**Kick-off memo: caged, hand-launched mini quadcopter**

A consumer toy brand wants a small indoor flyer that a child can use without a remote control. You switch it on, toss it, and it holds its height above the floor and moves away from a hand. The brand sells it under its own name and has it made under contract, 200,000 a year. The factory price aim is 8 US dollars, boxed.

**Flight**
- Electrical rating: 3.7 V and 7.5 W in hover, for 0.12 h on a charge.
- Flying mass: 40 g at most.
- It reacts to a hand about 100 mm away on any of its four sides.
- Use is indoors and dry.

**Size**
- It must drop into the brand's carton insert, 125 x 125 mm and 50 mm deep.

**Handling**
- Walls, tabletops and floors must not touch the blades.
- A fingertip pushing on the cage with 8 N must not bring the cage into the blades. Tell us plainly what a fingertip can still reach.
- It should survive a fall of 0.85 m onto a hard floor.
- EN 71-1 and EN IEC 62115 apply.

**Charging and service**
- It charges within two hours from the USB micro-B lead the brand already packs. The lead's plug is 11 x 8 mm in section and 28 mm long.
- It must not fly while the lead is in.
- A parent can change the battery with a small screwdriver, and no fastener may come loose from the product when they do.

The look is a round, open body in the brand's red and black. Processes and suppliers are open. Please come back with a layout, the reasons for it, and an honest list of what still has to be tested.

**Design reasoning**

**1. Energy and mass set the craft**

Hover at 7.5 W for 0.12 h takes 0.90 Wh. A 250 mAh, 3.7 V lithium pouch holds 0.925 Wh, so I take that size: 20 x 22 x 10 mm and 7.1 g with its protection board.

The nominal mass is 30 g. My estimate with all parts counted is nearer 34 g, and I size the drive on that. Spending the remaining 6 g on a larger cell would cut the thrust margin from 48/34 = 1.4 to 48/40 = 1.2, so I leave it.

**2. Small brushed motors, driven directly**

Each rotor carries 34/4 = 8.5 g in hover. I expect 12 g at full throttle, to be confirmed on a thrust stand. Brushless motors would last longer, but each needs a three-phase driver, which the price doesn't allow. I use 6 x 15 mm coreless motors with one switch each.

| Per motor | Current | Torque at 0.7 mN·m/A |
|---|---|---|
| Hover | 0.53 A | 0.37 mN·m |
| Full throttle | 0.75 A | 0.5 mN·m |
| Controller's limit | 1.7 A | 1.2 mN·m |

At full throttle 3.7 V - 0.75 A x 1.2 ohm leaves 2.8 V, which gives about 38,000 rpm. No reducer is needed. Four motors at their limit draw 6.8 A; the 30C cell gives 7.5 A and its plug carries 9 A.

**3. Propellers under the arms**

With propellers on top, lift pulls a pressed hub off its shaft. Underneath, lift pushes it on, so in flight the press fit has only the torque to carry. Whether the PP still grips after long storage is to be tested. The motors hang shaft down at 29.4 mm radius.

The three-bladed propellers are 37 mm across, and neighbouring discs clear each other by 41.6 - 37 = 4.6 mm. Filling the 125 mm limit would allow about 42 mm, but by estimate the energy already closes at 37 mm, with 86% of the cell.

**4. A cage that fits a 50 mm deep insert**

A spherical cage would be as tall as it is wide. I use a stiff ring with four lobes above and a shallow basket below: 110 mm across and 41 mm high.

The basket is polypropylene, which bends and springs back. Its bars are 0.85 mm wide at their lower ends and 0.8 mm deep, and 1.5 mm deep under the screws. The extra depth is on the outside, so it takes nothing from the blades' room of about 2 mm.

The underside stays open, 82 mm across, for the downwash and the height beam. A closed mesh would keep fingers out from below but add mass and block air.

**5. Joining two plastics that shrink differently**

The basket meets the ABS ring at eight 1.1 mm pegs and four screws. Opposite pegs stand 106 mm apart, and I allow ±0.4 mm of scatter between the two mouldings. Every peg, screw and screw head therefore has 0.4 mm of play in the basket. Two opposite fits take up (0.4 + 0.4)/2 = 0.4 mm.

**6. One shell, one frame, split through the sensor barrels**

The ring, tabs, arms, motor caps, pod lid and button are one ABS moulding. Separate pieces would add moulds and handling. The lower frame carries the motor cups, the tub and the barrels' lower halves. It is also ABS, so the snaps shrink alike.

The seam is at 29.8 mm height, through the barrels' axes, so both halves open without slides there. Eight ears, four hooks and two screws hold them together.

Each motor sits on four crush ribs set on 5.85 mm. A rib in the cap, 0.2 mm above the can, stops the motor if lift moves it.

Four slender tabs hang the pod from the ring. Their feet have a 1.5 mm radius so that a fall finds no notch. They remain the weakest place.

**7. Seeing a hand, and not itself**

Infrared needs only small, cheap parts. Four emitters look out of the barrels, each in a black silicone boot that closes its back and sides. One shared receiver hangs on the centre axis, equally far from all four sides. A fifth emitter beside it measures height. Its chimney ends 0.45 mm below the receiver's tip, so no light crosses directly.

**8. Boards, leads and the charging plug**

The flight board lies under the lid. The sensor board lies in the battery cover, and a six-pin link joins them. The cell is taped between, with 1 mm free below it to swell.

Each motor's two leads run inside the arm, where a 0.9 mm slit pinches the pair while the shell goes on.

The USB socket faces sideways above the blades. The plug goes in below the cage's hoop, through an opening 11.8 mm high, and is then lifted 3 mm to the socket. It has 36.7 mm between hoop and socket. The controller senses the lead's 5 V and won't start; a lead without power it can't sense.

**9. A button without a separate piece**

A tongue, cut free in the lid and thinned to 0.45 mm at its neck, presses a 4 N switch through 0.15 mm. The same button stops the motors.

**Making, at 200,000 a year**

- *Top shell, ABS:* injection moulded, 0.9 to 1.25 mm walls. Four slides form the lobes' holes.
- *Lower frame, ABS:* injection moulded. The cups' windows run out at the bottom, so they need no slides.
- *Battery cover, black ABS:* injection moulded, then two pegs are heat-staked over the sensor board.
- *Basket, PP:* injection moulded, parted along the bars, which are drafted 0.6 degrees.
- *Propellers, PP of a soft impact grade:* injection moulded in two hands, marked with one or two pips per blade.
- *Boots:* compression-moulded silicone. *Cell pad:* die-cut foam tape.
- *Boards:* FR4, 0.8 mm; four layers for flight, two for sensors.
- *Bought:* motors, cell, film thermistor, connectors, switch, infrared parts, six 1.4 x 5 screws and two necked 1.4 x 6 screws.

**Assembly and service**

1. Push the motors into the frame from above, matched to the arms' pips.
2. Lay in the flight board. Clip and plug the leads, and try each motor's turn.
3. Snap the shell on and drive two screws from below.
4. Tape in the cell, plug it in, and close the cover with its two captive screws.
5. Press on the propellers, then fit the basket with four screws.

To change the cell, turn each rotor so that a gap between blades faces the pod, then undo the cover. Its screws stand 22 mm from the nearest shaft, outside the 18.5 mm sweep. The basket stays on. It comes off to change a propeller or to open the shell.

**Check against the brief**

| Target | Verdict |
|---|---|
| 125 x 125 x 50 mm | Met: 110 x 110 x 41 mm |
| 40 g | To be weighed; estimate 34 g |
| 3.7 V, 7.5 W, 0.12 h | To be tested. Hover is 4 x 0.53 A x 85% duty = 1.8 A, or 6.7 W; 0.12 h takes 86% of the cell |
| Height hold, hand at 100 mm | To be tested; the receiver sees side reflections only from under the pod. It looks down, so a hand beside the craft is about square to its axis. The signal it gets there must be worked out before release; if that is too weak, receivers that look sideways must be added |
| Flat surfaces clear of blades | Met in light contact: the ring or the basket touches first, level or tilted. At the closest, on the deeper bars under a screw, a flat surface stays more than 3 mm from the blade tips. Hard knocks are to be tested |
| 8 N on the cage | To be tested everywhere; estimate 10 N for the deeper bars under the screws to reach a blade |
| What a fingertip reaches | The blades: from above through the open ring, from the side through the 16 mm high arches above the hoop and the 11.8 mm openings below it, and from below through the open underside and meshes about 17 mm wide. The current cut-off limits a strike but doesn't prevent it. The blades are of an impact grade of PP, which yields at about 25 MPa; PA6 takes 40 MPa or more and would be harder on a finger. Before release their edges must also be rounded, with a radius still to be worked out; in the model they are square. A strike test at full throttle on a freshly charged cell must show that they don't break skin, and the thrust stand that they still give 12 g and don't slip on their shafts |
| 0.85 m fall | Missed on estimate: the tabs bear some 45 N and the fall asks 60 to 70 N. The tabs must be made stronger at their feet before release, with a margin above 70 N, because stiffer tabs also make the blow harder. Thickness alone doesn't settle it: tabs 1.5 times as thick would bear 45 x 1.5² = 101 N, but they would be 1.5³ = 3.4 times as stiff, and the blow could grow to 70 x √3.4 = 129 N. Their shape has to be worked out together with the give of the arms and the ring. The model still has the weaker tab feet. A drop test must show whether they whiten or break |
| EN 71-1, EN IEC 62115 | To be tested; finger access and the fall are the risks |
| Charge in two hours | To be tested: 250 mAh / 180 mA = 1.4 h, plus the final taper |
| The brand's lead | To be tried with a sample; by size, the 8 mm high plug passes the 11.8 mm opening and its 28 mm fits the 36.7 mm inside the hoop |
| No flight on the lead | Missed: a lead without power doesn't stop a start. The socket needs a contact that the plug itself works, which isn't in the model yet. The stop on a live lead is to be tested in firmware |
| Battery change, no loose fasteners | By size the two captive screws stay in: a lip with a 1.2 mm hole holds their 1.4 mm thread. Whether it still does when a parent keeps turning, and how cleanly the cell comes off its tape, are to be tested |
| Indoor, dry use | Met without seals; the motor cups have open windows |
| 8 US dollars | Not costed. Brushed motors, the one-piece shell and the single shared receiver serve it |

design.py (build123d, millimetres) builds the pieces and their assembly, and ends with product, the parts list, where each made piece names the folder of its shop programs. Its other words: bodies: what moves as one, the first standing still; joins: how the copies of a body hold; joints: a tree, each at 0 in the pose drawn; followers: pushed along until they touch; cables: drawn only; order: each copy with the way it comes from, and how far; show: about six seconds of the product at work; set: formed after fitting; limbs: a latch, tab or flap that bends as part of its piece; yearly: how many are made in a year; spec: the ratings, loads, sizes and flows of such a product; lead: screwed in along its way; drives: what moves each axis; balances: it walks, flies, swims or balances. Part 1 of 2:

FILE: design.py
"""L101 caged mini quadcopter: hand-launched, infrared-guided, four coreless motors with the propellers underneath."""
import functools
import math

from build123d import *


# The three large mouldings are built with their arms along X and Y, and stand turned by ARM_ANGLE.
# Heights are above the floor; "along" is measured outward on an arm or barrel, "across" square to it.
ARM_ANGLE = 45
HEIGHT = 41
WALL, RING_WALL, LID_THICK, DOME_THICK, COVER_THICK = 1, 0.9, 1.25, 1.05, 0.95
DRAFT = 1
SEAM_Z = 29.8  # between top shell and lower frame, through the barrels' axes
EQUATOR_Z = 21  # between top shell and guard

# Ring of the top shell
FLANK_CENTRE, FLANK_R = (11.8, 12), 43.7  # arc of the outer face: (radius, height) of its centre, and its radius
RIM_INNER_R, RIM_ROUND = 42.1, 0.4
SKIRT_Z, SKIRT_THICK = 38.5, 1.0
TAB_FOOT_R, TAB_HEEL_R = 38.2, 39  # where the tab meets the arm's top, and its underside
TAB_FOOT_ROUND = 1.5  # no notch where a fall bends the tab: the four feet bear some 45 N on the pod before they yield
TAB_FLARE, TAB_ROUND = ((37, 2.4), (44, 4.4)), 1.4
LOBE_EDGE = [(0, 37.2), (12, 36.5), (21, 33.3), (26.5, 28), (32, 23.2), (37.5, 21)]  # (degrees from the barrel, height)
VENT_D, VENT_PITCH = 2.9, 4.45
VENT_ROWS = [(5, 38.0), (3, 33.7)]  # (holes, height)
VENT_DROP = 0.08  # the rows sag by this times the square of the hole's number from the middle
DIMPLE_D, DIMPLE_Z, DIMPLE_DEEP = 2.7, 29.2, 0.25
LOBE_SCREW_R, LOBE_BOSS_D, LOBE_PILOT_DEEP = 52.5, 2.9, 3.7
PEG_AT, PEG_POST_D, PEG_D, PEG_LONG = (52.9, 4.4), 1.9, 1.1, 1.3

# Pod lid and arms
POD_R, POD_FILLET = 17.55, 3
DOME_Z, DOME_R = 36.3, 60.4
PANEL_R, PANEL_GROOVE, PANEL_DEEP = 14.2, 0.45, 0.25
ARM_WIDE, ARM_TOP_Z, ARM_BOTTOM_Z = 4.8, 33.1, 27.7
CHANNEL_WIDE = 2.4  # for the motor leads
CHEVRONS, CHEVRON_WIDE, CHEVRON_THICK, CHEVRON_SWEEP = (20.0, 21.95), 2.8, 1.05, 1.0
CHEVRON_ROUND, CHEVRON_TIP_ROUND = 0.25, 0.6
BUTTON_Y, BUTTON_R, BUTTON_SLOT = 8.6, 2.85, 0.45
TONGUE_ROOT_Y, TONGUE_WIDE = 4.5, 2.8
KNOB_R, KNOB_HIGH = 2.55, 0.45  # a low dome on the tongue
KNOB_GROOVE_R, KNOB_GROOVE, KNOB_GROOVE_ARC = 1.65, 0.4, 260
KNOB_BAR, KNOB_BAR_HIGH, KNOB_BAR_SPAN = 0.7, 0.15, (5, 7)  # low, and short of the root, so that the neck can bend
# The plunger rests on the switch. The tongue gives 1.7 N/mm: a switch 0.2 high only lifts it, and one 0.17 low strains it 1.2%
TONGUE_THICK, TONGUE_THIN_LONG, PLUNGER_D = 0.45, 2.9, 1.6
BACKING_FROM, BACKING_WAYS = 13.9, (-14, 166)  # ribs that bear on the board behind the cell's and the link's socket

# Motor holders: a cap on the top shell, a cup on the lower frame
MOTOR_R = 29.4
HOLDER_R, CAP_TOP_Z, CAP_EDGE, CAP_BORE_D = 4.05, 35, 0.3, 6.2
CAP_LEAD = 0.15  # at the bore's mouth
CAP_WINDOW, CAP_WINDOW_Z, CAP_DISC_R = 3.4, 31.4, 2.95
NOSE = [(23.3, 0), (24.4, 1.65), (27.5, 1.85)]  # (along, across)
NOSE_WAY_FROM, NOSE_WAY_WIDE, NOSE_FUNNEL = 24.5, 1.5, 0.9  # the leads' way from the motor down into the arm
LEAD_CLIP_FROM, LEAD_CLIP_WIDE = 23.6, 0.9  # a slit in the lower arm pinches the pair of leads by 0.1 while the shell goes on
STOP_RIB_FROM, STOP_RIB_WIDE, STOP_RIB_GAP = 1.4, 0.8, 0.2  # over the motor's rim
CUP_BOTTOM_Z, CUP_DRAFT, CUP_WINDOW, CUP_WINDOW_Z = 17, 0.7, 2.7, 23.3
CUP_BORE_D, CUP_MOUTH_D, CUP_FLOOR_HOLE = 6.02, 6.3, 3.2  # for a 6 mm can
CRUSH_D, CRUSH_ANGLE, CRUSH_LONG, CRUSH_LEAD = 5.85, 70, 9, 1.5  # four sharp ribs without draft, which the can flattens
HOOK_SLOT, HOOK_SLOT_WIDE = (33.55, 34.45), 2.6
HOOK_BACK, HOOK_WIDE, HOOK_TIP_Z, HOOK_DRAFT = 35.85, 1.45, 25.8, 0.6
HOOK_BARB_AT, HOOK_CATCH_Z, HOOK_POCKET, CUP_LUG_WIDE = 33.9, 27, (37, 2.5), 2.3
CHEEKS_WIDE = 4.5  # over the two cheeks that guide the hook
BARB, BARB_LAND, BARB_PLAY = 0.35, 0.35, 0.15
PIP_D, PIP_HIGH, PIP_PITCH, PIPS = 0.8, 0.25, 1.4, {-1: 1, 1: 2}  # one pip under a clockwise propeller and its arm, two under the others
ARM_PIP_AT, BLADE_PIP_AT = 21.5, 6

BARREL_END, BARREL_R, BARREL_LOWER_R, BARREL_BORE_R = 23.7, 3.65, 3.45, 2.45
EAR_FROM, EAR_ACROSS, EAR_Z, EAR_TOP = 20.1, (3.5, 4.4), 27, (2.6, 32.2)
EAR_WINDOW, EAR_WINDOW_Z, EAR_NOTCH = (21, 22.7), 27.9, (2.9, 32.4)
EAR_LUG = (EAR_WINDOW[0] + 0.2, EAR_WINDOW[1] - 0.2)
EAR_BARB, EAR_BACK, EAR_ROOT_R = 0.2, 0.1, 0.3  # an ear opens with 2.4 N, its posts at 0.6 of yield, on a rounded root
LEG_SLOT = (3.4, 0.8)

# Lower pod
TUB_R, TUB_BOTTOM_Z, TUB_DRAFT, TUB_BORE_R, TUB_REBATE_R = 17.4, 18.5, 0.8, 16.3, 16.4
TUB_NOTCH_WIDE, TUB_NOTCH_Z = 4.8, 22
SHELF_WIDE, FENCE_DEEP = 12, 2.2
POD_SCREW_AT, POST_D, POST_PILOT_DEEP, BOARD_PEG_D = (3.8, 14), 2.9, 3.8, 1.5
COVER_SCREW_Y, COVER_BOSS_Z, COVER_PILOT_DEEP = 13.7, 19.7, 4.8
CELL_PLAY, CELL_SWELL = 0.5, 1  # beside the cell, and free under it
SIDE_RIB_Y, SIDE_RIB_Z = 9.15, (22.6, 25)  # keep the cell off the sockets, and carry the board
USB_RIB_FROM, USB_RIB_Y, USB_PLAY = 13.4, 3, 0.1  # ribs and a notch in the tub take the plug's leverage

# Battery cover
COVER_R, COVER_FLOOR_R, COVER_LAND, UNDER_BOARD = 16.9, 13.6, 0.5, 0.7
SPOUT_WIDE = 19.7  # the dish widens under the USB socket and the link
KEY_PLAY, KEY_LEAD = 0.12, 0.6  # four keys find the tub's notches before the link's pins meet their socket
WELL_D, WELL_Z, KEEPER_D, KEEPER_THICK = 3.1, 16.7, 1.2, 0.4  # a screw is driven through the keeper's lip once; then its neck turns free, and it can't fall out
STAKES_AT, STAKE_D, STAKE_HOLE_D, STAKE_HEAD = [(11.8, 0), (-12.2, -6.2)], 1.5, 1.6, (2.5, 0.45)
OPTIC_PLAY, COLLAR_Z, CHIMNEY_Z = 0.12, 13.3, 6.2  # the emitter's chimney ends below the blades and the receiver

# Guard
HOOP_R, HOOP_WIDE, HOOP_HIGH, HOOP_ROUND = 55, 1.15, 1.6, 0.45
FOOT_RING_R, FOOT_RING_WIDE, FOOT_RING_HIGH = 41.7, 1.1, 1.2
BOWL_CENTRE, BOWL_R, BOWL_THICK = (29.4, 21.9), 24.7, 0.8  # arc of the lattice's middle surface
STAY_DEEPER, STAY_Z, STAY_ARC = 0.7, (1, 2.5), 25  # the bars under each nub grow deeper outward: a finger needs 10 N to bring them to the blades
BAR_WIDE, BAR_DRAFT, CELL_ROUND = 0.85, 0.6, 0.45  # that wide at the foot ring, and drafted upward
# Lattice knots and the wavy rail: (radius, degrees from the barrel[, height])
KNOT_DIP, KNOT_RAIL, KNOT_LOW, KNOT_SIDE, KNOT_BOSS = (48.8, 0), (51.1, 20.3), (45.1, 10.4), (47.1, 34), (52.8, 42.9)
FOOT_KNOTS = (3, 17.8, 25.5, 43)
RAIL = [(49.1, 0, 6.9), (49.7, 10, 7.7), (51.4, 20.3, 10.7), (52.4, 25, 13.8), (52.9, 28.5, 16.8), (53.25, 33, 19.1), (53.8, 37, 20), (54.2, 40.5, 20.2)]
RAIL_WIDE, RAIL_HIGH, RAIL_STATIONS = 1.2, 1.45, 33
NUB_R, NUB_Z = 2.3, 13.2
# Pegs, screws and heads all have the same wide play in the guard, which shrinks more than the shell
NUB_SEAT_Z, NUB_BORE_D, NUB_CLEAR_D = 19, 3.1, 1.8  # for the screw's head, and its shank (ISO 273 coarse)
EYE_R, EYE_BORE_D = 1.45, 1.5  # for the lobe's pegs

# Propellers
PROP_R, BLADES, PROP_Z, PROP_PITCH, ROOT_ANGLE = 18.5, 3, 10.1, 22, 34
BLADE_PLAN = [(1, 1.05), (4, 1.85), (7, 2.85), (10, 3.55), (12.5, 3.75), (15.3, 3.35), (17.3, 2.3)]  # (radius, half width)
BLADE_THICK, BLADE_EDGE, BLADE_CAMBER = 0.7, 0.42, 0.05
ROOT_RIB_ACROSS, ROOT_RIB_WIDE, ROOT_RIB_HIGH, ROOT_RIB_TO = 0.5, 0.4, 0.6, 5
HUB_D, HUB_TOP_D, HUB_Z, HUB_TOP_Z = 3.2, 2.2, 8.3, 16.9
HUB_BORE_D, HUB_FLATS_D, HUB_MOUTH_D = 0.84, 0.72, 1.15  # three flats grip a 0.8 shaft, and give into the room between them
ROTORS = [(45, -1, 71), (135, 1, 77), (225, -1, 71), (315, 1, 77)]  # (arm, 1 if anticlockwise from above, first blade)

# Bought units
MOTOR_D, MOTOR_LONG, MOTOR_NOSE_D, SHAFT_D, SHAFT_OUT = 6, 15, 2.2, 0.8, 4.5
MOTOR_FACE_Z = CUP_BOTTOM_Z + WALL
MOTOR_REAR_Z = MOTOR_FACE_Z + MOTOR_LONG
SCREW_D, SCREW_PITCH, SCREW_LONG, SCREW_HEAD, PILOT_D, CLEAR_D = 1.4, 0.45, 5, (2.7, 1.15), 1.1, 1.6
COVER_SCREW_LONG, COVER_SCREW_NECK = 6, (1, 3)
CELL_SIZE, CELL_TAPE, CELL_STEP = (20, 22, 10), 2, (15, 4.05)  # a 102020 pouch and its protection board; the leads lie in the step
PAD_SIZE, PAD_SLOT, PAD_ROUND = (16, 16, 0.5), (10, 4.4), 1
THERMISTOR_SIZE, THERMISTOR_PITCH, THERMISTOR_LEGS, THERMISTOR_X = (12, 3.6, 0.5), 1.8, 2, -11
LED_D, LED_FLANGE, LED_LONG, LED_LEG, LED_PITCH = 3, (3.8, 1), 5.2, 0.5, 2.54  # T-1 package
SIDE_LED_R, SIDE_LED_LEGS, DOWN_LED_R, DOWN_LED_WAY = 19.3, 5.5, 6.3, 135
SHIELD_D, SHIELD_BORE_D, SHIELD_DEEP, SHIELD_FLOOR, SHIELD_HOLE_D = 4.8, 3.7, 4, 0.55, 0.6
RECEIVER_D, RECEIVER_FLANGE, RECEIVER_LONG, RECEIVER_PITCH, RECEIVER_LEG = 5, (5.8, 1), 8.6, 1.27, 0.45  # T-1 3/4 package
OPTIC_STAND, OPTIC_FOOT = 1.2, 1.5  # legs bent flat on their lands, that far beyond the flange: no tail stands up toward the cell
USB_MOUTH_X, USB_LONG, USB_SHELL, USB_MOUTH = -17.1, 5, (7.5, 2.45), (6.9, 1.85)  # USB micro-B
USB_PEGS, USB_STAKES = (4.85, 2.5, 0.85), (2.15, 3.5, 1.3, 0.6)  # (behind the mouth, across, size of the hole)
SOCKET_SIZE, PLUG_SIZE, PLUG_PITCH = (4.2, 4.5, 1.45), (3.0, 3.6, 1.2), 1.2  # Pico-EZmate, 2 poles
PLUG_GRIP, MOTOR_SOCKET_R = 0.04, 12.2
CELL_SOCKET_SIZE, CELL_PLUG_NOSE, CELL_PLUG_HEAD, CELL_PIN_D, CELL_PIN_PITCH = (3.2, 6.2, 6.5), (2.3, 5.2, 4.5), 3.7, 1, 2.2  # BT2.0
CELL_SOCKET_AT = (12.2, -4.6)
LINK_AT, LINK_PITCH, LINK_SOCKET_SIZE, LINK_PIN, LINK_PIN_IN = (-12.1, 6.4), 1.27, (3, 3.9, 4.4), 0.4, 2.5  # 2 x 3 poles
SWITCH_SIZE, SWITCH_STEM, SWITCH_TRAVEL = (4.2, 3.2, 1.9), (1.8, 0.6), 0.15
MOTOR_WIRE_D, CELL_WIRE_D = 0.5, 1.5  # the cell's leads are 22 AWG

# Boards
BOARD_R, BOARD_THICK, BOARD_NOTCH, TAIL = 16, 0.8, 1.7, 0.3
BOARD_TOP_Z = SEAM_Z - LED_LEG / 2  # the side emitters' legs lie flat on their pads
BOARD_Z = BOARD_TOP_Z - BOARD_THICK
LAMP_R, LAMP_TAB_END, LAMP_TAB_WIDE, LAMP_TAB_PLAY = 20.5, 22, 2.5, 0.15  # a tab in each arm brings a lamp under the inner chevron
LINK_HOLE_D, CELL_HOLE_D = 0.7, 1.2
SENSOR_NOSE, SENSOR_ROUND = (-16.4, 9.4), 0.6  # under the USB socket: its edge, and its width
SENSOR_PLAN = [(-15.3, -4.7), (-13.9, -7.9), (-10.4, -7.9), (-7, -3.6), (5.5, -3.6), (13.65, -1.6), (13.65, 1.6), (5.5, 3.6), (-2.5, 7.4), (-10.4, 8.7), (-13.5, 8.7), (-15.3, 4.7)]

SHELF_FROM, SHELF_Z = CELL_SIZE[1] / 2 + CELL_PLAY, BOARD_Z - WALL
SWITCH_TOP_Z = BOARD_TOP_Z + SWITCH_SIZE[2] + SWITCH_STEM[1]
CELL_Z = BOARD_Z - PAD_SIZE[2] - CELL_SIZE[2]
SENSOR_TOP_Z = CELL_Z - CELL_SWELL
SENSOR_Z = SENSOR_TOP_Z - BOARD_THICK
COVER_FLOOR_Z = SENSOR_Z - UNDER_BOARD
COVER_Z = COVER_FLOOR_Z - COVER_THICK
OPTIC_Z = SENSOR_Z - OPTIC_STAND
ON_FLOOR = (Align.CENTER, Align.CENTER, Align.MIN)
HANGING = (Align.CENTER, Align.CENTER, Align.MAX)


def slope(degrees):
    return math.tan(math.radians(degrees))


def polar(radius, degrees):
    return radius * math.cos(math.radians(degrees)), radius * math.sin(math.radians(degrees))


def from_pod(x, y):
    """A place in the product, in the plan of the three large mouldings."""
    return polar(math.hypot(x, y), math.degrees(math.atan2(y, x)) - ARM_ANGLE)


def in_pod(shape):
    """A feature that is built square to the product, turned into the plan of the three large mouldings."""
    return shape.rotate(Axis.Z, -ARM_ANGLE)


def flank(z, inset=0):
    """(radius, height) on the ring's outer face, or inset below it."""
    return FLANK_CENTRE[0] + math.sqrt((FLANK_R - inset) ** 2 - (z - FLANK_CENTRE[1]) ** 2), z


def skirt(z):
    """(radius, height) on the cone that runs from the rim down the tabs."""
    return TAB_FOOT_R + (RIM_INNER_R - TAB_FOOT_R) * (z - ARM_TOP_Z) / (HEIGHT - ARM_TOP_Z), z


def dome(radius, inset=0):
    """(radius, height) on the pod's top, or inset below it."""
    return radius, DOME_Z - DOME_R + math.sqrt((DOME_R - inset) ** 2 - radius**2)


def bowl(z, outset=0):
    """(radius, height) on the lattice's middle surface, or outset beyond it."""
    return BOWL_CENTRE[0] + math.sqrt((BOWL_R + outset) ** 2 - (z - BOWL_CENTRE[1]) ** 2), z


def block(along, wide, heights):
    """A box from along[0] to along[1] on X, centred across, between two heights."""
    with BuildPart() as box:
        with Locations((sum(along) / 2, 0, heights[0])):
            Box(along[1] - along[0], wide, heights[1] - heights[0], align=ON_FLOOR)
    return box.part


def wedge(along, wide, root_z, tip_z, draft=DRAFT):
    """A block with those sizes at its root, drafted toward its tip."""
    with BuildPart() as box:
        with BuildSketch(Plane.XY.offset(root_z)):
            with Locations((sum(along) / 2, 0)):
                Rectangle(along[1] - along[0], wide)
        with BuildSketch(Plane.XY.offset(tip_z)):
            less = 2 * abs(tip_z - root_z) * slope(draft)
            with Locations((sum(along) / 2, 0)):
                Rectangle(along[1] - along[0] - less, wide - less)
        loft(ruled=True)
    return box.part


def pin(at, diameter, root_z, tip_z, draft=0.5):
    """An upright round with that diameter at its root, drafted toward its tip."""
    root, tip = diameter / 2, diameter / 2 - abs(tip_z - root_z) * slope(draft)
    with BuildPart() as cone:
        with Locations((*at, min(root_z, tip_z))):
            if draft:
                Cone(*((root, tip) if tip_z > root_z else (tip, root)), abs(tip_z - root_z), align=ON_FLOOR)
            else:
                Cylinder(root, abs(tip_z - root_z), align=ON_FLOOR)
    return cone.part


def prism(along, corners):
    """An outline of (across, height) corners, drawn out from along[0] to along[1] on X."""
    with BuildPart() as bar:
        with BuildSketch(Plane.YZ.offset(along[0])):
            Polygon(*corners, align=None)
        extrude(amount=along[1] - along[0], dir=(1, 0, 0))
    return bar.part


def fourfold(shape, start=0):
    """A feature that lies along +X, repeated on all four arms (or, from ARM_ANGLE, all four barrels)."""
    return [shape.rotate(Axis.Z, start + 90 * k) for k in range(4)]


def both_sides(shape):
    return [shape, shape.mirror(Plane.XZ)]


def spider(radius, wide, reach, corner):
    """Plan of the pod with its four arms."""
    with BuildSketch() as plan:
        Circle(radius)
        Rectangle(2 * reach, wide)
        Rectangle(wide, 2 * reach)
        fillet([v for v in plan.vertices() if abs(math.hypot(v.X, v.Y) - radius) < 0.01], corner)
    return plan.sketch


def pips(turn, first, root_z, face_z):
    """The mark of a rotor's hand: a row of pips along +X that stand down from a face."""
    return [pin((first + k * PIP_PITCH, 0), PIP_D, root_z, face_z - PIP_HIGH, 5) for k in range(PIPS[turn])]


# ---------------------------------------------------------------- Top shell


@functools.cache
def under_flank(inset):
    """All that lies within the ring's outer face, less inset."""
    top = HEIGHT - inset
    with BuildPart() as room:
        with BuildSketch(Plane.XZ):
            with BuildLine():
                ThreePointArc(flank(EQUATOR_Z, inset), flank(SEAM_Z, inset), flank(top, inset))
                Polyline(flank(top, inset), (0, top), (0, EQUATOR_Z), flank(EQUATOR_Z, inset))
            make_face()
        revolve(axis=Axis.Z)
    return room.part


@functools.cache
def lobe_gap():
    """The arch between two lobes, along +X."""
    side = [(flank(z)[0] * math.sin(math.radians(angle)), z) for angle, z in LOBE_EDGE]
    edge = [(-y, z) for y, z in side[:0:-1]] + side
    with BuildPart() as gap:
        with BuildSketch(Plane.YZ.offset(side[-1][0])):
            with BuildLine():
                Spline(edge)
                Polyline(edge[-1], (edge[-1][0], EQUATOR_Z - 1), (edge[0][0], EQUATOR_Z - 1), edge[0])
            make_face()
        extrude(amount=HOOP_R - side[-1][0], dir=(1, 0, 0))
    return gap.part


def vent_places():
    """(across, height) of a lobe's holes."""
    return [(n * VENT_PITCH, z - VENT_DROP * n * n) for count, z in VENT_ROWS for n in range(-(count // 2), count // 2 + 1)]


def lobe_rod(across, z, diameter):
    """A level round through the wall of the lobe on +X."""
    start = math.sqrt(flank(z + diameter / 2, RING_WALL)[0] ** 2 - (abs(across) + diameter / 2) ** 2) - 0.2
    with BuildPart() as rod:
        with BuildSketch(Plane.YZ.offset(start)):
            with Locations((across, z)):
                Circle(diameter / 2)
        extrude(amount=HOOP_R + 2 - start)
    return rod.part


def lobe_posts():
    """Screw boss and two peg posts inside the lobe on +X."""
    with BuildPart() as posts:
        add(pin((LOBE_SCREW_R, 0), LOBE_BOSS_D, EQUATOR_Z, SKIRT_Z, -0.6))
        add(both_sides(pin(PEG_AT, PEG_POST_D, EQUATOR_Z, SKIRT_Z, -0.6)))
        add(under_flank(RING_WALL / 2), mode=Mode.INTERSECT)
        add(both_sides(pin(PEG_AT, PEG_D, EQUATOR_Z, EQUATOR_Z - PEG_LONG, 0)))
        chamfer(posts.edges().group_by(Axis.Z)[0], 0.3)
    return posts.part


def arm_gap():
    """The opening between the arms on +X and +Y: it leaves the lid's edge, the arms' sides and the flared tabs."""
    (along, across), tip = TAB_FLARE
    root = math.sqrt(POD_R**2 - across**2)
    with BuildPart() as gap:
        with BuildSketch(Plane.XY.offset(SEAM_Z)) as plan:
            with BuildLine():
                ThreePointArc((across, root), polar(POD_R, 45), (root, across))
                Line((root, across), (along, across))
                TangentArc((along, across), tip, tangent=(1, 0))
                ThreePointArc(tip, polar(math.hypot(*tip), 45), tip[::-1])
                TangentArc((across, along), tip[::-1], tangent=(0, 1))
                Line((across, along), (across, root))
            make_face()
            fillet(plan.vertices().sort_by_distance((0, 0, 0))[:2], POD_FILLET)
        extrude(amount=SKIRT_Z - SEAM_Z, dir=(0, 0, 1))
        draft([f for f in gap.faces() if abs(f.normal_at().Z) < 0.5], Plane.XY.offset(SEAM_Z), -DRAFT)
        fillet(gap.edges().group_by(Axis.Z)[-1].sort_by_distance((0, 0, SKIRT_Z))[:-1], TAB_ROUND)
    return gap.part


@functools.cache
def under_dome(inset, arm_inset=None):
    """All that lies under the pod's top and the arms' top, less inset."""
    flat_z = ARM_TOP_Z - (inset if arm_inset is None else arm_inset)
    knee = math.sqrt((DOME_R - inset) ** 2 - (flat_z - DOME_Z + DOME_R) ** 2)
    with BuildPart() as room:
        with BuildSketch(Plane.XZ):
            with BuildLine():
                ThreePointArc(dome(0, inset), dome(knee / 2, inset), (knee, flat_z))
                Polyline((knee, flat_z), (TAB_FOOT_R, flat_z), (TAB_FOOT_R, SEAM_Z), (0, SEAM_Z), dome(0, inset))
            make_face()
        revolve(axis=Axis.Z)
    return room.part


def barrel_half(radius, along, side):
    """Half a round along X on the seam: above it (1) or below (-1)."""
    with BuildPart() as half:
        with BuildSketch(Plane.YZ.offset(along[0])):
            with BuildLine():
                ThreePointArc((-radius, SEAM_Z), (0, SEAM_Z + side * radius), (radius, SEAM_Z))
                Line((radius, SEAM_Z), (-radius, SEAM_Z))
            make_face()
        extrude(amount=along[1] - along[0], dir=(1, 0, 0))
    return half.part


@functools.cache
def barrel_room(side):
    """Half a barrel's inside: the bore for the light shield, and the slot for the emitter's legs."""
    with BuildPart() as room:
        add(barrel_half(BARREL_BORE_R, (POD_R + 0.1, BARREL_END + 0.5), side))
        add(block((BOARD_R, POD_R + 0.5), LEG_SLOT[0], sorted((SEAM_Z, SEAM_Z + side * LEG_SLOT[1] / 2))))
    return room.part


def barrel_body(radius, side):
    """Half a barrel's outside, its mouth drafted away from the seam."""
    far = side * 2 * radius
    with BuildPart() as barrel:
        add(barrel_half(radius, (BOARD_R, BARREL_END), side))
        split(bisect_by=Plane((BARREL_END, 0, SEAM_Z), z_dir=(-abs(far), 0, -far * slope(DRAFT))))
    return barrel.part


@functools.cache
def ear_window():
    """The window in an ear, open upward so that it needs no slide."""
    inner, outer = EAR_ACROSS[0], EAR_ACROSS[1] + 0.5
    root = [(inner - EAR_ROOT_R, SEAM_Z + EAR_ROOT_R), (inner, SEAM_Z)]
    return prism(EAR_WINDOW, [(inner, EAR_WINDOW_Z), (outer, EAR_WINDOW_Z), (outer, EAR_NOTCH[1]), EAR_NOTCH, *root])


def ear_root():
    """A groove in the seam's face, which rounds the inside corner behind an ear."""
    return barrel_half(EAR_ROOT_R, (EAR_FROM - EAR_ROOT_R, BARREL_END + 0.5), 1).moved(Pos(0, EAR_ACROSS[0] - EAR_ROOT_R))


def upper_barrel():
    """Upper half of a barrel, which spreads to let its two ears snap over the lower half."""
    inner, outer = EAR_ACROSS
    ear = [(inner + 0.2, EAR_Z), (outer, EAR_Z), (outer - 0.05, SEAM_Z + 0.4), EAR_TOP, (BARREL_BORE_R + 0.3, SEAM_Z), (inner, SEAM_Z), (inner, EAR_Z + 0.35)]
    with BuildPart() as barrel:
        add(barrel_body(BARREL_R, 1))
        add(both_sides(prism((EAR_FROM, BARREL_END - 0.1), ear)))
        add(both_sides(ear_window()), mode=Mode.SUBTRACT)
    return barrel.part


def holder_windows(wide, sill_z, open_z, disc_r, turns):
    """Windows in a motor holder's wall, running out of its end past a disc that stays."""
    flare = abs(open_z - sill_z) * slope(DRAFT)
    outline = [(-wide / 2 + flare, sill_z), (wide / 2 - flare, sill_z), (wide / 2, open_z), (-wide / 2, open_z)]
    with BuildPart() as windows:
        add([prism((disc_r / 2, HOLDER_R + 0.5), outline).rotate(Axis.Z, turn) for turn in turns])
        add(pin((0, 0), 2 * disc_r, 0, HEIGHT, 0), mode=Mode.SUBTRACT)
    return windows.part.moved(Pos(MOTOR_R, 0))


def motor_cap():
    """Cap over a motor, with the nose that hides its leads."""
    with BuildPart() as nose:
        with BuildSketch(Plane.XY.offset(SEAM_Z)):
            Polygon(*[(x, -y) for x, y in NOSE], *NOSE[:0:-1], align=None)
        extrude(amount=CAP_TOP_Z - SEAM_Z)
        draft(nose.faces().filter_by(Plane.XY, reverse=True), Plane.XY.offset(SEAM_Z), DRAFT)
        chamfer(nose.edges().group_by(Axis.Z)[-1].sort_by(Axis.X)[:-1], CAP_EDGE)
    with BuildPart() as cap:
        add(pin((MOTOR_R, 0), 2 * HOLDER_R, SEAM_Z, CAP_TOP_Z, DRAFT))
        fillet(cap.edges().group_by(Axis.Z)[-1], CAP_EDGE + 0.1)
        add(nose.part)
    return cap.part


@functools.cache
def lid_room():
    """The hollow of the lid, the arms and the motor caps."""
    ceiling, roof_z = CAP_TOP_Z - LID_THICK, ARM_TOP_Z - LID_THICK
    with BuildPart() as cap_room:
        add(pin((MOTOR_R, 0), CAP_BORE_D, SEAM_Z, ceiling, 0.7))
        add(pin((MOTOR_R, 0), CAP_BORE_D + 2 * CAP_LEAD, SEAM_Z, SEAM_Z + 3 * CAP_LEAD, 30))
        funnel = [(CHANNEL_WIDE / 2 - 0.1, roof_z - 0.1), (NOSE_WAY_WIDE / 2, roof_z + NOSE_FUNNEL), (NOSE_WAY_WIDE / 2, ceiling)]
        add(prism((NOSE_WAY_FROM, MOTOR_R), funnel + [(-y, z) for y, z in funnel[::-1]]))
        add(block((MOTOR_R + STOP_RIB_FROM, MOTOR_R + HOLDER_R), STOP_RIB_WIDE, (MOTOR_REAR_Z + STOP_RIB_GAP, ceiling)), mode=Mode.SUBTRACT)
    with BuildPart() as room:
        with BuildSketch(Plane.XY.offset(SEAM_Z)):
            add(spider(POD_R - LID_THICK, CHANNEL_WIDE, MOTOR_R, POD_FILLET + WALL))
        extrude(amount=DOME_Z - SEAM_Z, taper=DRAFT)
        add(under_dome(DOME_THICK, LID_THICK), mode=Mode.INTERSECT)
        add(fourfold(cap_room.part))
        add(fourfold(wedge((sum(HOOK_SLOT) / 2, HOOK_POCKET[0]), HOOK_POCKET[1], SEAM_Z, roof_z)))
        add([copy for hollow in (barrel_room(1), *both_sides(ear_root())) for copy in fourfold(hollow, ARM_ANGLE)])
        # The button's tongue is thinned from below
        with BuildSketch(Plane.XY.offset(SEAM_Z).rotated((0, 0, -ARM_ANGLE))) as tongue:
            with Locations((0, TONGUE_ROOT_Y - 0.5)):
                Rectangle(TONGUE_WIDE + BUTTON_SLOT, TONGUE_THIN_LONG, align=(Align.CENTER, Align.MIN))
        add(extrude(tongue.sketch, DOME_Z - SEAM_Z, mode=Mode.PRIVATE) & under_dome(TONGUE_THICK))
    return room.part


def hook_blade():
    """The slot in an arm, which goes on down as the face and the catch of the hook under it."""
    return wedge(HOOK_SLOT, HOOK_SLOT_WIDE, HOOK_CATCH_Z, ARM_TOP_Z + 0.3, -0.7)


def hook():
    """Hangs from the arm's top, free of its sides, and snaps under the lug on the motor's cup with 4 N and 2% of strain."""
    root_z, face = ARM_TOP_Z - LID_THICK / 2, HOOK_SLOT[1]
    with BuildPart() as arm:
        add(wedge((HOOK_BARB_AT - 0.2, HOOK_BACK), HOOK_WIDE, root_z, HOOK_TIP_Z, HOOK_DRAFT))
        with BuildSketch(Plane.XZ):
            Polygon((HOOK_BARB_AT, HOOK_CATCH_Z - BARB_LAND), (face, HOOK_TIP_Z), (HOOK_BACK, HOOK_TIP_Z), (HOOK_BACK, root_z), (HOOK_BARB_AT, root_z), align=None)
        extrude(amount=HOOK_WIDE, both=True, mode=Mode.INTERSECT)
    return arm.part


def chevron(tip):
    half, back = CHEVRON_WIDE / 2, tip + CHEVRON_THICK
    with BuildPart() as window:
        with BuildSketch(Plane.XY.offset(ARM_TOP_Z - LID_THICK - 0.1)) as plan:
            Polygon((tip, 0), (tip + CHEVRON_SWEEP, -half), (back + CHEVRON_SWEEP, -half), (back, 0), (back + CHEVRON_SWEEP, half), (tip + CHEVRON_SWEEP, half), align=None)
            fillet(plan.vertices().sort_by(Axis.X)[1:], CHEVRON_ROUND)
            fillet(plan.vertices().sort_by(Axis.X)[0], CHEVRON_TIP_ROUND)
        extrude(amount=2 * LID_THICK)
    return window.part


def button_slot():
    """Keyhole slot that frees the button's tongue."""
    with BuildPart() as slot:
        with BuildSketch(Plane.XY.offset(ARM_TOP_Z)):
            for grow, mode in ((BUTTON_SLOT, Mode.ADD), (0, Mode.SUBTRACT)):
                with Locations((0, BUTTON_Y)):
                    Circle(BUTTON_R + grow, mode=mode)
                    Rectangle(TONGUE_WIDE + 2 * grow, BUTTON_Y - TONGUE_ROOT_Y, align=(Align.CENTER, Align.MAX), mode=mode)
        extrude(amount=HEIGHT - ARM_TOP_Z)
    return in_pod(slot.part)


def button_plane():
    """Square to the pod's dome, at the button."""
    z = dome(BUTTON_Y)[1]
    return Plane((0, BUTTON_Y, z), x_dir=(1, 0, 0), z_dir=(0, BUTTON_Y, z - DOME_Z + DOME_R))


def button_relief():
    """The knob with its open ring, and the bar that runs from it down the neck."""
    with BuildPart() as knob:
        with BuildSketch(Plane.XZ):
            with BuildLine():
                TangentArc((0, KNOB_HIGH), (KNOB_R, 0), tangent=(1, 0))
                Polyline((KNOB_R, 0), (KNOB_R - 0.1, -0.3), (0, -0.3), (0, KNOB_HIGH))
            make_face()
        revolve(axis=Axis.Z)
        with BuildSketch():
            with BuildLine() as ring:
                CenterArc((0, 0), KNOB_GROOVE_R, 90 - KNOB_GROOVE_ARC / 2, KNOB_GROOVE_ARC)
            SlotArc(ring.line.edge(), KNOB_GROOVE)
        extrude(amount=2 * KNOB_HIGH, dir=(0, 0, 1), mode=Mode.SUBTRACT)
    with BuildPart() as relief:
        with Locations((0, KNOB_BAR_SPAN[0], ARM_TOP_Z)):
            Box(KNOB_BAR, KNOB_BAR_SPAN[1] - KNOB_BAR_SPAN[0], HEIGHT - ARM_TOP_Z, align=(Align.CENTER, Align.MIN, Align.MIN))
        add(under_dome(-KNOB_BAR_HIGH) - under_dome(TONGUE_THICK / 2), mode=Mode.INTERSECT)
        add(button_plane().offset(0.02) * knob.part)
    return in_pod(relief.part)


def pod_screw_places():
    return [(side * POD_SCREW_AT[0], side * POD_SCREW_AT[1]) for side in (1, -1)]


@functools.cache
def make_top_shell():
    """Ring with four lobes, tabs, arms, motor caps, pod lid, button and the upper halves of the barrels."""
    groove_z = HEIGHT - RING_WALL
    with BuildPart() as lobes:
        with BuildSketch(Plane.XZ) as section:
            with BuildLine():
                ThreePointArc(flank(EQUATOR_Z), flank(SEAM_Z), flank(HEIGHT))
                Polyline(flank(HEIGHT), skirt(HEIGHT), skirt(groove_z), flank(groove_z, RING_WALL))
                ThreePointArc(flank(groove_z, RING_WALL), flank(SEAM_Z, RING_WALL), flank(EQUATOR_Z, RING_WALL))
                Line(flank(EQUATOR_Z, RING_WALL), flank(EQUATOR_Z))
            make_face()
            fillet(section.vertices().group_by(Axis.Y)[-1], RIM_ROUND)
        revolve(axis=Axis.Z)
        add(fourfold(lobe_gap(), ARM_ANGLE), mode=Mode.SUBTRACT)
        add([hole for place in vent_places() for hole in fourfold(lobe_rod(*place, VENT_D))], mode=Mode.SUBTRACT)
        add(fourfold(lobe_rod(0, DIMPLE_Z, DIMPLE_D) - under_flank(DIMPLE_DEEP)), mode=Mode.SUBTRACT)
        add(fourfold(lobe_posts()))
        add(fourfold(pin((LOBE_SCREW_R, 0), PILOT_D, EQUATOR_Z, EQUATOR_Z + LOBE_PILOT_DEEP, 0)), mode=Mode.SUBTRACT)
    knee = math.sqrt(DOME_R**2 - (ARM_TOP_Z - DOME_Z + DOME_R) ** 2)
    with BuildPart() as shell:
        with BuildSketch(Plane.XZ) as section:
            with BuildLine():
                ThreePointArc(dome(0), dome(knee / 2), (knee, ARM_TOP_Z))
                backs = [(skirt(z)[0] + SKIRT_THICK, z) for z in (groove_z, SKIRT_Z)]
                Polyline((knee, ARM_TOP_Z), skirt(ARM_TOP_Z), skirt(groove_z), *backs, (TAB_HEEL_R, SEAM_Z), (0, SEAM_Z), dome(0))
            make_face()
            fillet(section.vertices().sort_by_distance((*skirt(ARM_TOP_Z), 0))[0], TAB_FOOT_ROUND)
            with Locations((PANEL_R, dome(PANEL_R)[1] - PANEL_DEEP)):
                Rectangle(PANEL_GROOVE, 1, align=(Align.CENTER, Align.MIN), mode=Mode.SUBTRACT)
        revolve(axis=Axis.Z)
        add(fourfold(arm_gap()), mode=Mode.SUBTRACT)
        add(fourfold(motor_cap()) + fourfold(upper_barrel(), ARM_ANGLE))
        add(button_relief())
        add(lid_room(), mode=Mode.SUBTRACT)
        add(fourfold(hook()))
        add(fourfold(hook_blade()), mode=Mode.SUBTRACT)
        add(fourfold(holder_windows(CAP_WINDOW, CAP_WINDOW_Z, CAP_TOP_Z + 0.5, CAP_DISC_R, (90, -90))), mode=Mode.SUBTRACT)
        add([window for tip in CHEVRONS for window in fourfold(chevron(tip))], mode=Mode.SUBTRACT)
        add(button_slot(), mode=Mode.SUBTRACT)
        # Plunger under the button, two backing ribs, and two posts that press the board onto its shelves
        add(pin(from_pod(0, BUTTON_Y), PLUNGER_D, SWITCH_TOP_Z, dome(BUTTON_Y, WALL / 2)[1], -DRAFT))
        within = under_dome(WALL / 2) + pin((0, 0), 2 * BOARD_R, BOARD_Z, SEAM_Z, 0)
        backing = wedge((BACKING_FROM, POD_R - WALL * 0.7), WALL * 0.9, BOARD_TOP_Z, DOME_Z, -DRAFT) & within
        add([backing.rotate(Axis.Z, way - ARM_ANGLE) for way in BACKING_WAYS])
        for place in pod_screw_places():
            add(pin(from_pod(*place), POST_D, BOARD_TOP_Z, DOME_Z, -DRAFT) & within)
            add(pin(from_pod(*place), PILOT_D, BOARD_TOP_Z, BOARD_TOP_Z + POST_PILOT_DEEP, 0), mode=Mode.SUBTRACT)
        add(lobes.part)
    return shell.part


# ---------------------------------------------------------------- Lower frame


def barb(root, face, catch_z, deep, back=0):
    """Outline (outward, height) of a snap lug: a catch below, square or sloping back, and a ramp up to the seam."""
    heel = [(face, catch_z)] if back else []
    return [(root - 0.9, catch_z), *heel, (face + deep, catch_z + back), (face + deep, catch_z + back + BARB_LAND), (root - 0.05, SEAM_Z), (root - 0.9, SEAM_Z)]


def ear_lug():
    """The ear rides over it within the plastic's spring, and lets go again when the shell is pulled."""
    outline = barb(BARREL_LOWER_R - 0.25, EAR_ACROSS[0], EAR_WINDOW_Z + BARB_PLAY, EAR_BARB, EAR_BACK)
    return prism(EAR_LUG, outline)


@functools.cache
def frame_room():
    """The hollows that open upward: rebate for the board and its tabs, lead clips, motor bores and barrel troughs."""
    with BuildPart() as bore:
        with Locations((MOTOR_R, 0, MOTOR_FACE_Z)):
            Cone(CUP_BORE_D / 2, CUP_MOUTH_D / 2, SEAM_Z - MOTOR_FACE_Z, align=ON_FLOOR)
    with BuildPart() as room:
        with BuildSketch(Plane.XY.offset(BOARD_Z)):
            add(spider(TUB_REBATE_R, LAMP_TAB_WIDE + 2 * LAMP_TAB_PLAY, LEAD_CLIP_FROM, POD_FILLET + WALL))
        extrude(amount=SEAM_Z - BOARD_Z)
        side = [(LEAD_CLIP_WIDE / 2, BOARD_Z), (LEAD_CLIP_WIDE / 2, SEAM_Z - 0.25), (LEAD_CLIP_WIDE / 2 + 0.25, SEAM_Z)]
        clip = prism((LEAD_CLIP_FROM, MOTOR_R - HOLDER_R), side + [(-y, z) for y, z in side[::-1]])
        add(fourfold(bore.part) + fourfold(clip) + fourfold(barrel_room(-1), ARM_ANGLE))
    return room.part


def crush_ribs():
    """One on each finger of a cup, between its windows, with a lead-in on top."""
    crest, foot = CRUSH_D / 2, CUP_MOUTH_D / 2 + 0.05
    half = (foot - crest) * slope(CRUSH_ANGLE / 2)
    with BuildPart() as rib:
        with BuildSketch(Plane.XY.offset(MOTOR_FACE_Z)):
            Polygon((crest, 0), (foot, -half), (foot, half), align=None)
        extrude(amount=CRUSH_LONG + CRUSH_LEAD)
        split(bisect_by=Plane((crest, 0, MOTOR_FACE_Z + CRUSH_LONG), z_dir=(CRUSH_LEAD, 0, crest - foot)))
    return [part.moved(Pos(MOTOR_R, 0)) for part in fourfold(rib.part, 45)]


def bay_ribs():
    """Four ribs beside the cell, with a lead-in from below, and two that stand on the USB socket's shell"""
    inner = CELL_SIZE[0] / 2 + CELL_PLAY
    with BuildPart() as side_rib:
        add(wedge((inner, TUB_R), WALL, BOARD_Z, SIDE_RIB_Z[0], 0.5))
        split(bisect_by=Plane((inner, 0, SIDE_RIB_Z[1]), z_dir=(1, 0, 1.3)))
    usb_rib = wedge((-TUB_R, -USB_RIB_FROM), WALL + 0.1, BOARD_Z, SENSOR_TOP_Z + USB_SHELL[1] + USB_PLAY, 0.5)
    ribs = both_sides(side_rib.part.moved(Pos(0, SIDE_RIB_Y)))
    ribs += [rib.mirror(Plane.YZ) for rib in ribs] + both_sides(usb_rib.moved(Pos(0, USB_RIB_Y)))
    return [in_pod(rib & pin((0, 0), 2 * (TUB_REBATE_R + 0.2), 0, SEAM_Z, 0)) for rib in ribs]


def tub_notch(wide, top_z):
    """A notch in the tub's lower rim, on +X."""
    half, lean = wide / 2, (top_z - TUB_BOTTOM_Z) * slope(2 * DRAFT)
    return prism((BOARD_R - 1, TUB_R + 1), [(-half, TUB_BOTTOM_Z), (half, TUB_BOTTOM_Z), (half - lean, top_z), (lean - half, top_z)])


def gate_peg():
    """One of the two pegs that place the board; the frame is gated on its top."""
    return from_pod(-POD_SCREW_AT[0], POD_SCREW_AT[1])


@functools.cache
def make_lower_frame():
    """Tub with four arms and motor cups, the lower halves of the barrels, and the shelves for the board."""
    with BuildPart() as cup:
        add(pin((MOTOR_R, 0), 2 * HOLDER_R, SEAM_Z, CUP_BOTTOM_Z, CUP_DRAFT))
        chamfer(cup.edges().group_by(Axis.Z)[0], 0.3)
        cheeks = wedge((MOTOR_R + CUP_MOUTH_D / 3, HOOK_BARB_AT + BARB), CHEEKS_WIDE, SEAM_Z, HOOK_CATCH_Z + BARB_PLAY)
        add(cheeks - block((MOTOR_R, HOOK_BACK), CUP_LUG_WIDE, (HOOK_TIP_Z, SEAM_Z)))
        with BuildSketch(Plane.XZ):
            Polygon(*barb(MOTOR_R + HOLDER_R, HOOK_BARB_AT, HOOK_CATCH_Z + BARB_PLAY, BARB), align=None)
        extrude(amount=CUP_LUG_WIDE / 2, both=True)
        add(holder_windows(CUP_WINDOW, CUP_WINDOW_Z, CUP_BOTTOM_Z - 0.5, CUP_BORE_D / 2, (0, 90, 180, 270)), mode=Mode.SUBTRACT)
        add(pin((MOTOR_R, 0), CUP_FLOOR_HOLE, CUP_BOTTOM_Z, MOTOR_FACE_Z, 0), mode=Mode.SUBTRACT)
    with BuildPart() as barrel:
        add(barrel_body(BARREL_LOWER_R, -1))
        add(both_sides(ear_lug()))
    # Each shelf carries the board on a peg and a screw, and the cover on a boss; a fence keeps the cell off the screw
    with BuildPart() as shelf:
        add(block((SHELF_FROM, TUB_R), SHELF_WIDE, (SHELF_Z, BOARD_Z)))
        add(wedge((SHELF_FROM, SHELF_FROM + WALL), SHELF_WIDE, SHELF_Z, SHELF_Z - FENCE_DEEP))
        add(pin((COVER_SCREW_Y, 0), POST_D, COVER_BOSS_Z, SHELF_Z, -DRAFT))
        add(wedge((COVER_SCREW_Y, TUB_R), WALL, COVER_BOSS_Z, SHELF_Z, -DRAFT))
        add(pin((0, 0), 2 * (TUB_REBATE_R + 0.2), 0, SEAM_Z, 0), mode=Mode.INTERSECT)
    with BuildPart() as frame:
        add(pin((0, 0), 2 * TUB_R, SEAM_Z, TUB_BOTTOM_Z, TUB_DRAFT))
        with BuildSketch(Plane.XY.offset(ARM_BOTTOM_Z)):
            add(spider(TUB_R - 0.2, ARM_WIDE - 0.1, MOTOR_R - CUP_MOUTH_D / 2, POD_FILLET))
        extrude(amount=SEAM_Z - ARM_BOTTOM_Z, taper=-DRAFT)
        add(fourfold(cup.part) + fourfold(barrel.part, ARM_ANGLE))
        add(pin((0, 0), 2 * TUB_BORE_R, TUB_BOTTOM_Z, SEAM_Z, TUB_DRAFT), mode=Mode.SUBTRACT)
        add(fourfold(tub_notch(TUB_NOTCH_WIDE, TUB_NOTCH_Z)), mode=Mode.SUBTRACT)
        add(tub_notch(USB_SHELL[0] + 3 * USB_PLAY, SENSOR_TOP_Z + USB_SHELL[1] + USB_PLAY).rotate(Axis.Z, 180 - ARM_ANGLE), mode=Mode.SUBTRACT)
        add(frame_room(), mode=Mode.SUBTRACT)
        add([copy for rib in crush_ribs() for copy in fourfold(rib)])
        add(fourfold(shelf.part, ARM_ANGLE)[::2] + bay_ribs())
        add([pip.rotate(Axis.Z, arm - ARM_ANGLE) for arm, turn, _ in ROTORS for pip in pips(turn, ARM_PIP_AT, ARM_BOTTOM_Z, ARM_BOTTOM_Z)])
        for x, y in pod_screw_places():
            add(pin(from_pod(x, y), CLEAR_D, SHELF_Z, BOARD_Z, 0), mode=Mode.SUBTRACT)
            add(pin(from_pod(-x, y), BOARD_PEG_D, BOARD_Z, SEAM_Z, 5))
        for side in (1, -1):
            add(pin(from_pod(0, side * COVER_SCREW_Y), PILOT_D + 0.05, COVER_BOSS_Z, COVER_BOSS_Z + COVER_PILOT_DEEP, 0.7), mode=Mode.SUBTRACT)
    return frame.part


def down_led_at():
    return polar(DOWN_LED_R, DOWN_LED_WAY)

@functools.cache
def dish(inset):
    """The cover's outside, or inset within it: a round dish, and the spout on -X."""
    lean = math.atan2(COVER_R - COVER_FLOOR_R, TUB_BOTTOM_Z - COVER_LAND - COVER_Z)
    side = lambda z: (COVER_FLOOR_R + (z - COVER_Z) * math.tan(lean) - inset / math.cos(lean), z)
    low, knee = COVER_Z + inset, side(TUB_BOTTOM_Z - COVER_LAND)
    with BuildPart() as spout:
        add(pin((0, 0), 2 * (TUB_R - 0.15 - inset), TUB_BOTTOM_Z, low, DRAFT))
        add(wedge((-TUB_R - 1, -COVER_FLOOR_R / 2), SPOUT_WIDE - 2 * inset, TUB_BOTTOM_Z, low), mode=Mode.INTERSECT)
    with BuildPart() as body:
        with BuildSketch(Plane.XZ):
            Polygon((0, low), side(low), knee, (knee[0] + 0.02, TUB_BOTTOM_Z), (0, TUB_BOTTOM_Z), align=None)
        revolve(axis=Axis.Z)
        add(spout.part)
    return body.part


def optic_seats():
    """(place, lens, flange, span of the legs, way of the feet) of the receiver, on the axis, and of the downward emitter."""
    return [((0, 0), RECEIVER_D, RECEIVER_FLANGE, 2 * RECEIVER_PITCH + 1, 0), (down_led_at(), LED_D, LED_FLANGE, LED_PITCH + 1, 180)]


@functools.cache
def cover_bores():
    """What the cover's inner mould half forms right through it."""
    (receiver, receiver_d, *_), (emitter, emitter_d, *_) = optic_seats()
    bores = [pin(receiver, receiver_d + 2 * OPTIC_PLAY, SENSOR_Z, COLLAR_Z), pin(emitter, emitter_d + 2.5 * OPTIC_PLAY, SENSOR_Z, CHIMNEY_Z)]
    bores += [pin(at, flange[0] + 2 * OPTIC_PLAY, SENSOR_Z, OPTIC_Z - flange[1] - 0.05, 0) for at, _, flange, _, _ in optic_seats()]
    bores += [pin((0, side * COVER_SCREW_Y), KEEPER_D, WELL_Z, TUB_BOTTOM_Z, 0) for side in (1, -1)]
    return bores + [block((-TUB_R - 1, 1.5 - TUB_R + COVER_THICK), SENSOR_NOSE[1] + 0.3, (SENSOR_Z, TUB_BOTTOM_Z))]


def cover_wells():
    """The screws' heads lie in these, under the keepers."""
    return [pin((0, side * COVER_SCREW_Y), WELL_D, WELL_Z, COVER_Z, -DRAFT) for side in (1, -1)]


@functools.cache
def cover_as_moulded():
    """Black, so that no infrared passes it: the dish, its keys, the screws' keepers, and the seats and pegs for the sensor board."""
    with BuildPart() as key:
        wide = TUB_NOTCH_WIDE - 2 * KEY_PLAY
        add(wedge((TUB_BORE_R - 0.55, TUB_BORE_R + 0.4), wide, TUB_BOTTOM_Z, TUB_NOTCH_Z - 0.2, DRAFT))
        add(prism((0, TUB_R), [(-wide / 2, TUB_BOTTOM_Z), (wide / 2, TUB_BOTTOM_Z), (wide / 2 - 0.12, TUB_NOTCH_Z - 0.2 - KEY_LEAD), (wide / 2 - KEY_LEAD, TUB_NOTCH_Z),
                               (KEY_LEAD - wide / 2, TUB_NOTCH_Z), (0.12 - wide / 2, TUB_NOTCH_Z - 0.2 - KEY_LEAD)]), mode=Mode.INTERSECT)
    with BuildPart() as cover:
        add(dish(0))
        add(dish(COVER_THICK), mode=Mode.SUBTRACT)
        add(fourfold(key.part, ARM_ANGLE))
        for side in (1, -1):
            at = (0, side * COVER_SCREW_Y)
            add(pin(at, WELL_D + 2 * COVER_THICK, COVER_Z, WELL_Z + COVER_THICK, DRAFT) & dish(COVER_THICK / 2))
            add(pin(at, CLEAR_D + 2 * COVER_THICK, WELL_Z, COVER_BOSS_Z, DRAFT))
            add(pin(at, CLEAR_D, COVER_BOSS_Z, WELL_Z + KEEPER_THICK, 0), mode=Mode.SUBTRACT)
        # A collar round each optical part reaches up to the board, open only where its feet leave, on opposite sides
        for at, _, flange, legs, way in optic_seats():
            add(pin(at, flange[0] + 2 * (OPTIC_PLAY + RING_WALL), SENSOR_Z, COLLAR_Z, 0.5))
            add(block((0, flange[0]), legs, (COVER_FLOOR_Z, SENSOR_Z)).rotate(Axis.Z, way).moved(Pos(*at)), mode=Mode.SUBTRACT)
        add(pin(down_led_at(), LED_D + 2 * (OPTIC_PLAY + COVER_THICK), COLLAR_Z, CHIMNEY_Z, 0.7))
        add(cover_bores() + cover_wells(), mode=Mode.SUBTRACT)
        head_as_peg = STAKE_HEAD[1] * (STAKE_HEAD[0] / STAKE_D) ** 2
        for at in STAKES_AT:
            add(pin(at, STAKE_HEAD[0] + 0.3, COVER_FLOOR_Z, SENSOR_Z, 3))
            add(pin(at, STAKE_D, SENSOR_Z, SENSOR_TOP_Z + head_as_peg, 0))
    return cover.part


@functools.cache
def make_battery_cover():
    """Floor of the pod, with the sensor board's two pegs staked over"""
    with BuildPart() as cover:
        add(cover_as_moulded())
        for at in STAKES_AT:
            add(pin(at, STAKE_HEAD[0], SENSOR_TOP_Z, COVER_BOSS_Z, 0), mode=Mode.SUBTRACT)
            add(pin(at, STAKE_HEAD[0], SENSOR_TOP_Z, SENSOR_TOP_Z + STAKE_HEAD[1], 0))
    return cover.part


# ---------------------------------------------------------------- Guard


def knot(place, side=1):
    """A lattice knot in plan, on one side of the barrel on +X."""
    return polar(place[0], side * place[1])


def lattice_cell(corners, high):
    """A mesh between bars whose middles join the corners, widening upward."""
    with BuildPart() as cell:
        with BuildSketch() as plan:
            Polygon(*corners, align=None)
            offset(amount=-BAR_WIDE / 2, kind=Kind.INTERSECTION)
            fillet(plan.vertices(), CELL_ROUND)
        extrude(amount=high, dir=(0, 0, 1))
        draft(cell.faces().filter_by(Plane.XY, reverse=True), Plane.XY, -BAR_DRAFT)
    return cell.part


@functools.cache
def rail_stations():
    """(place, direction) along the wavy rail that dips under the barrel on +X."""
    points = [(*polar(r, -a), z) for r, a, z in RAIL[:0:-1]] + [(*polar(r, a), z) for r, a, z in RAIL]
    path = Edge.make_spline([Vector(p) for p in points])
    return [(path @ (k / (RAIL_STATIONS - 1)), path % (k / (RAIL_STATIONS - 1))) for k in range(RAIL_STATIONS)]


def wavy_rail():
    with BuildPart() as rail:
        for place, way in rail_stations():
            with BuildSketch(Plane(place, x_dir=way.cross(Vector(0, 0, 1)), z_dir=way)):
                Ellipse(RAIL_WIDE / 2, RAIL_HIGH / 2)
        loft()
    return rail.part


def lattice():
    """The bars between the foot ring and the wavy rails: one plan, cut from a shallow bowl."""
    a, b, c, d = [(FOOT_RING_R, angle) for angle in FOOT_KNOTS]
    beyond = lambda place: (place[0], 2 * ARM_ANGLE - place[1])
    meshes = [[knot(KNOT_DIP), knot(KNOT_LOW), knot(a), knot(a, -1), knot(KNOT_LOW, -1)],
              [knot(p) for p in (KNOT_BOSS, beyond(KNOT_BOSS), beyond(KNOT_SIDE), beyond(d), d, KNOT_SIDE)]]
    for side in (1, -1):
        meshes += [[knot(p, side) for p in mesh] for mesh in ((KNOT_LOW, b, a), (KNOT_RAIL, KNOT_SIDE, c, b, KNOT_LOW), (KNOT_SIDE, d, c))]
    half = [KNOT_DIP, KNOT_LOW, KNOT_RAIL, KNOT_SIDE, KNOT_BOSS]
    zigzag = [polar(r, angle + 90 * k) for k in range(4) for r, angle in half + [beyond(p) for p in half[:0:-1]]]
    low, high = -BOWL_THICK, RAIL[4][2]
    deep = BOWL_THICK / 2 + STAY_DEEPER
    with BuildPart() as stay:
        with BuildSketch(Plane.XZ):
            with BuildLine():
                Line(bowl(STAY_Z[0]), bowl(STAY_Z[1], deep))
                ThreePointArc(bowl(STAY_Z[1], deep), bowl(high * 0.7, deep), bowl(high, deep))
                Line(bowl(high, deep), bowl(high))
                ThreePointArc(bowl(high), bowl(high / 2), bowl(STAY_Z[0]))
            make_face()
        revolve(axis=Axis.Z, revolution_arc=STAY_ARC)
    with BuildPart() as bars:
        with BuildSketch(Plane.XZ):
            with BuildLine():
                ThreePointArc(*(bowl(z, BOWL_THICK / 2) for z in (low, high / 2, high)))
                ThreePointArc(*(bowl(z, -BOWL_THICK / 2) for z in (low, high / 2, high)))
                for z in (low, high):
                    Line(bowl(z, BOWL_THICK / 2), bowl(z, -BOWL_THICK / 2))
            make_face()
        revolve(axis=Axis.Z)
        add(fourfold(stay.part, ARM_ANGLE - STAY_ARC / 2))
        with BuildSketch() as plan:
            Polygon(*zigzag, align=None)
            offset(amount=BAR_WIDE / 2)
            fillet([v for v in plan.vertices() if math.hypot(v.X, v.Y) < KNOT_SIDE[0] + 1], CELL_ROUND * 2)
        extrude(amount=high, taper=BAR_DRAFT, mode=Mode.INTERSECT)
        add(pin((0, 0), 2 * FOOT_RING_R, low, high, 0), mode=Mode.SUBTRACT)
        add([cell for mesh in meshes for cell in fourfold(lattice_cell(mesh, high))], mode=Mode.SUBTRACT)
    return bars.part


def guard_seat():
    """Where the guard meets the lobe on +X: a pad with two eyes, and the nub that hides the screw."""
    with BuildPart() as seat:
        with BuildSketch(Plane.XY.offset(EQUATOR_Z - HOOP_HIGH + 0.2)):
            with Locations(PEG_AT, (PEG_AT[0], -PEG_AT[1])):
                Circle(EYE_R)
            with Locations((PEG_AT[0] + EYE_R / 2 - 0.3, 0)):
                Rectangle(EYE_R, 2 * PEG_AT[1])
        extrude(amount=HOOP_HIGH - 0.2, taper=DRAFT)
        add(pin((LOBE_SCREW_R, 0), 2 * NUB_R, EQUATOR_Z, NUB_Z, 0.6))
        fillet(seat.edges().group_by(Axis.Z)[0], 0.35)
    return seat.part


@functools.cache
def make_guard():
    """Open basket round the propellers: hoop, four wavy rails, lattice and foot ring."""
    with BuildPart() as guard:
        with BuildSketch(Plane.XZ):
            with Locations((HOOP_R - HOOP_WIDE / 2, EQUATOR_Z - HOOP_HIGH / 2)):
                RectangleRounded(HOOP_WIDE, HOOP_HIGH, HOOP_ROUND)
            with Locations((FOOT_RING_R, FOOT_RING_HIGH / 2)):
                RectangleRounded(FOOT_RING_WIDE, FOOT_RING_HIGH, 0.25)
        revolve(axis=Axis.Z)
        add(fourfold(guard_seat()))
        add(fourfold(wavy_rail(), ARM_ANGLE))
        add(lattice().rotate(Axis.Z, ARM_ANGLE))
        add(fourfold(pin((LOBE_SCREW_R, 0), NUB_BORE_D, NUB_SEAT_Z, FOOT_RING_HIGH, -0.7)), mode=Mode.SUBTRACT)
        add(fourfold(pin((LOBE_SCREW_R, 0), NUB_CLEAR_D, NUB_SEAT_Z, EQUATOR_Z, 0)), mode=Mode.SUBTRACT)
        add([hole for eye in both_sides(pin(PEG_AT, EYE_BORE_D, NUB_SEAT_Z, EQUATOR_Z, 0)) for hole in fourfold(eye)], mode=Mode.SUBTRACT)
    return guard.part


# ---------------------------------------------------------------- Propellers


def blade_stations():
    """(radius, half width) of the sheet that a blade's plan is cut from."""
    widest = max(BLADE_PLAN, key=lambda row: row[1])
    rows = [row for row in BLADE_PLAN if row[0] <= widest[0]] + [(r, widest[1]) for r in (widest[0] + 3, PROP_R + 0.3)]
    return [(r, half + 0.3) for r, half in rows]


def camber_line(radius, half):
    """Trailing edge, middle and leading edge (across, height) of an anticlockwise blade: the higher edge leads."""
    rise = half * min(PROP_PITCH / (2 * math.pi * radius), slope(ROOT_ANGLE))
    return (-half, PROP_Z - rise), (0, PROP_Z + 2 * half * BLADE_CAMBER), (half, PROP_Z + rise)
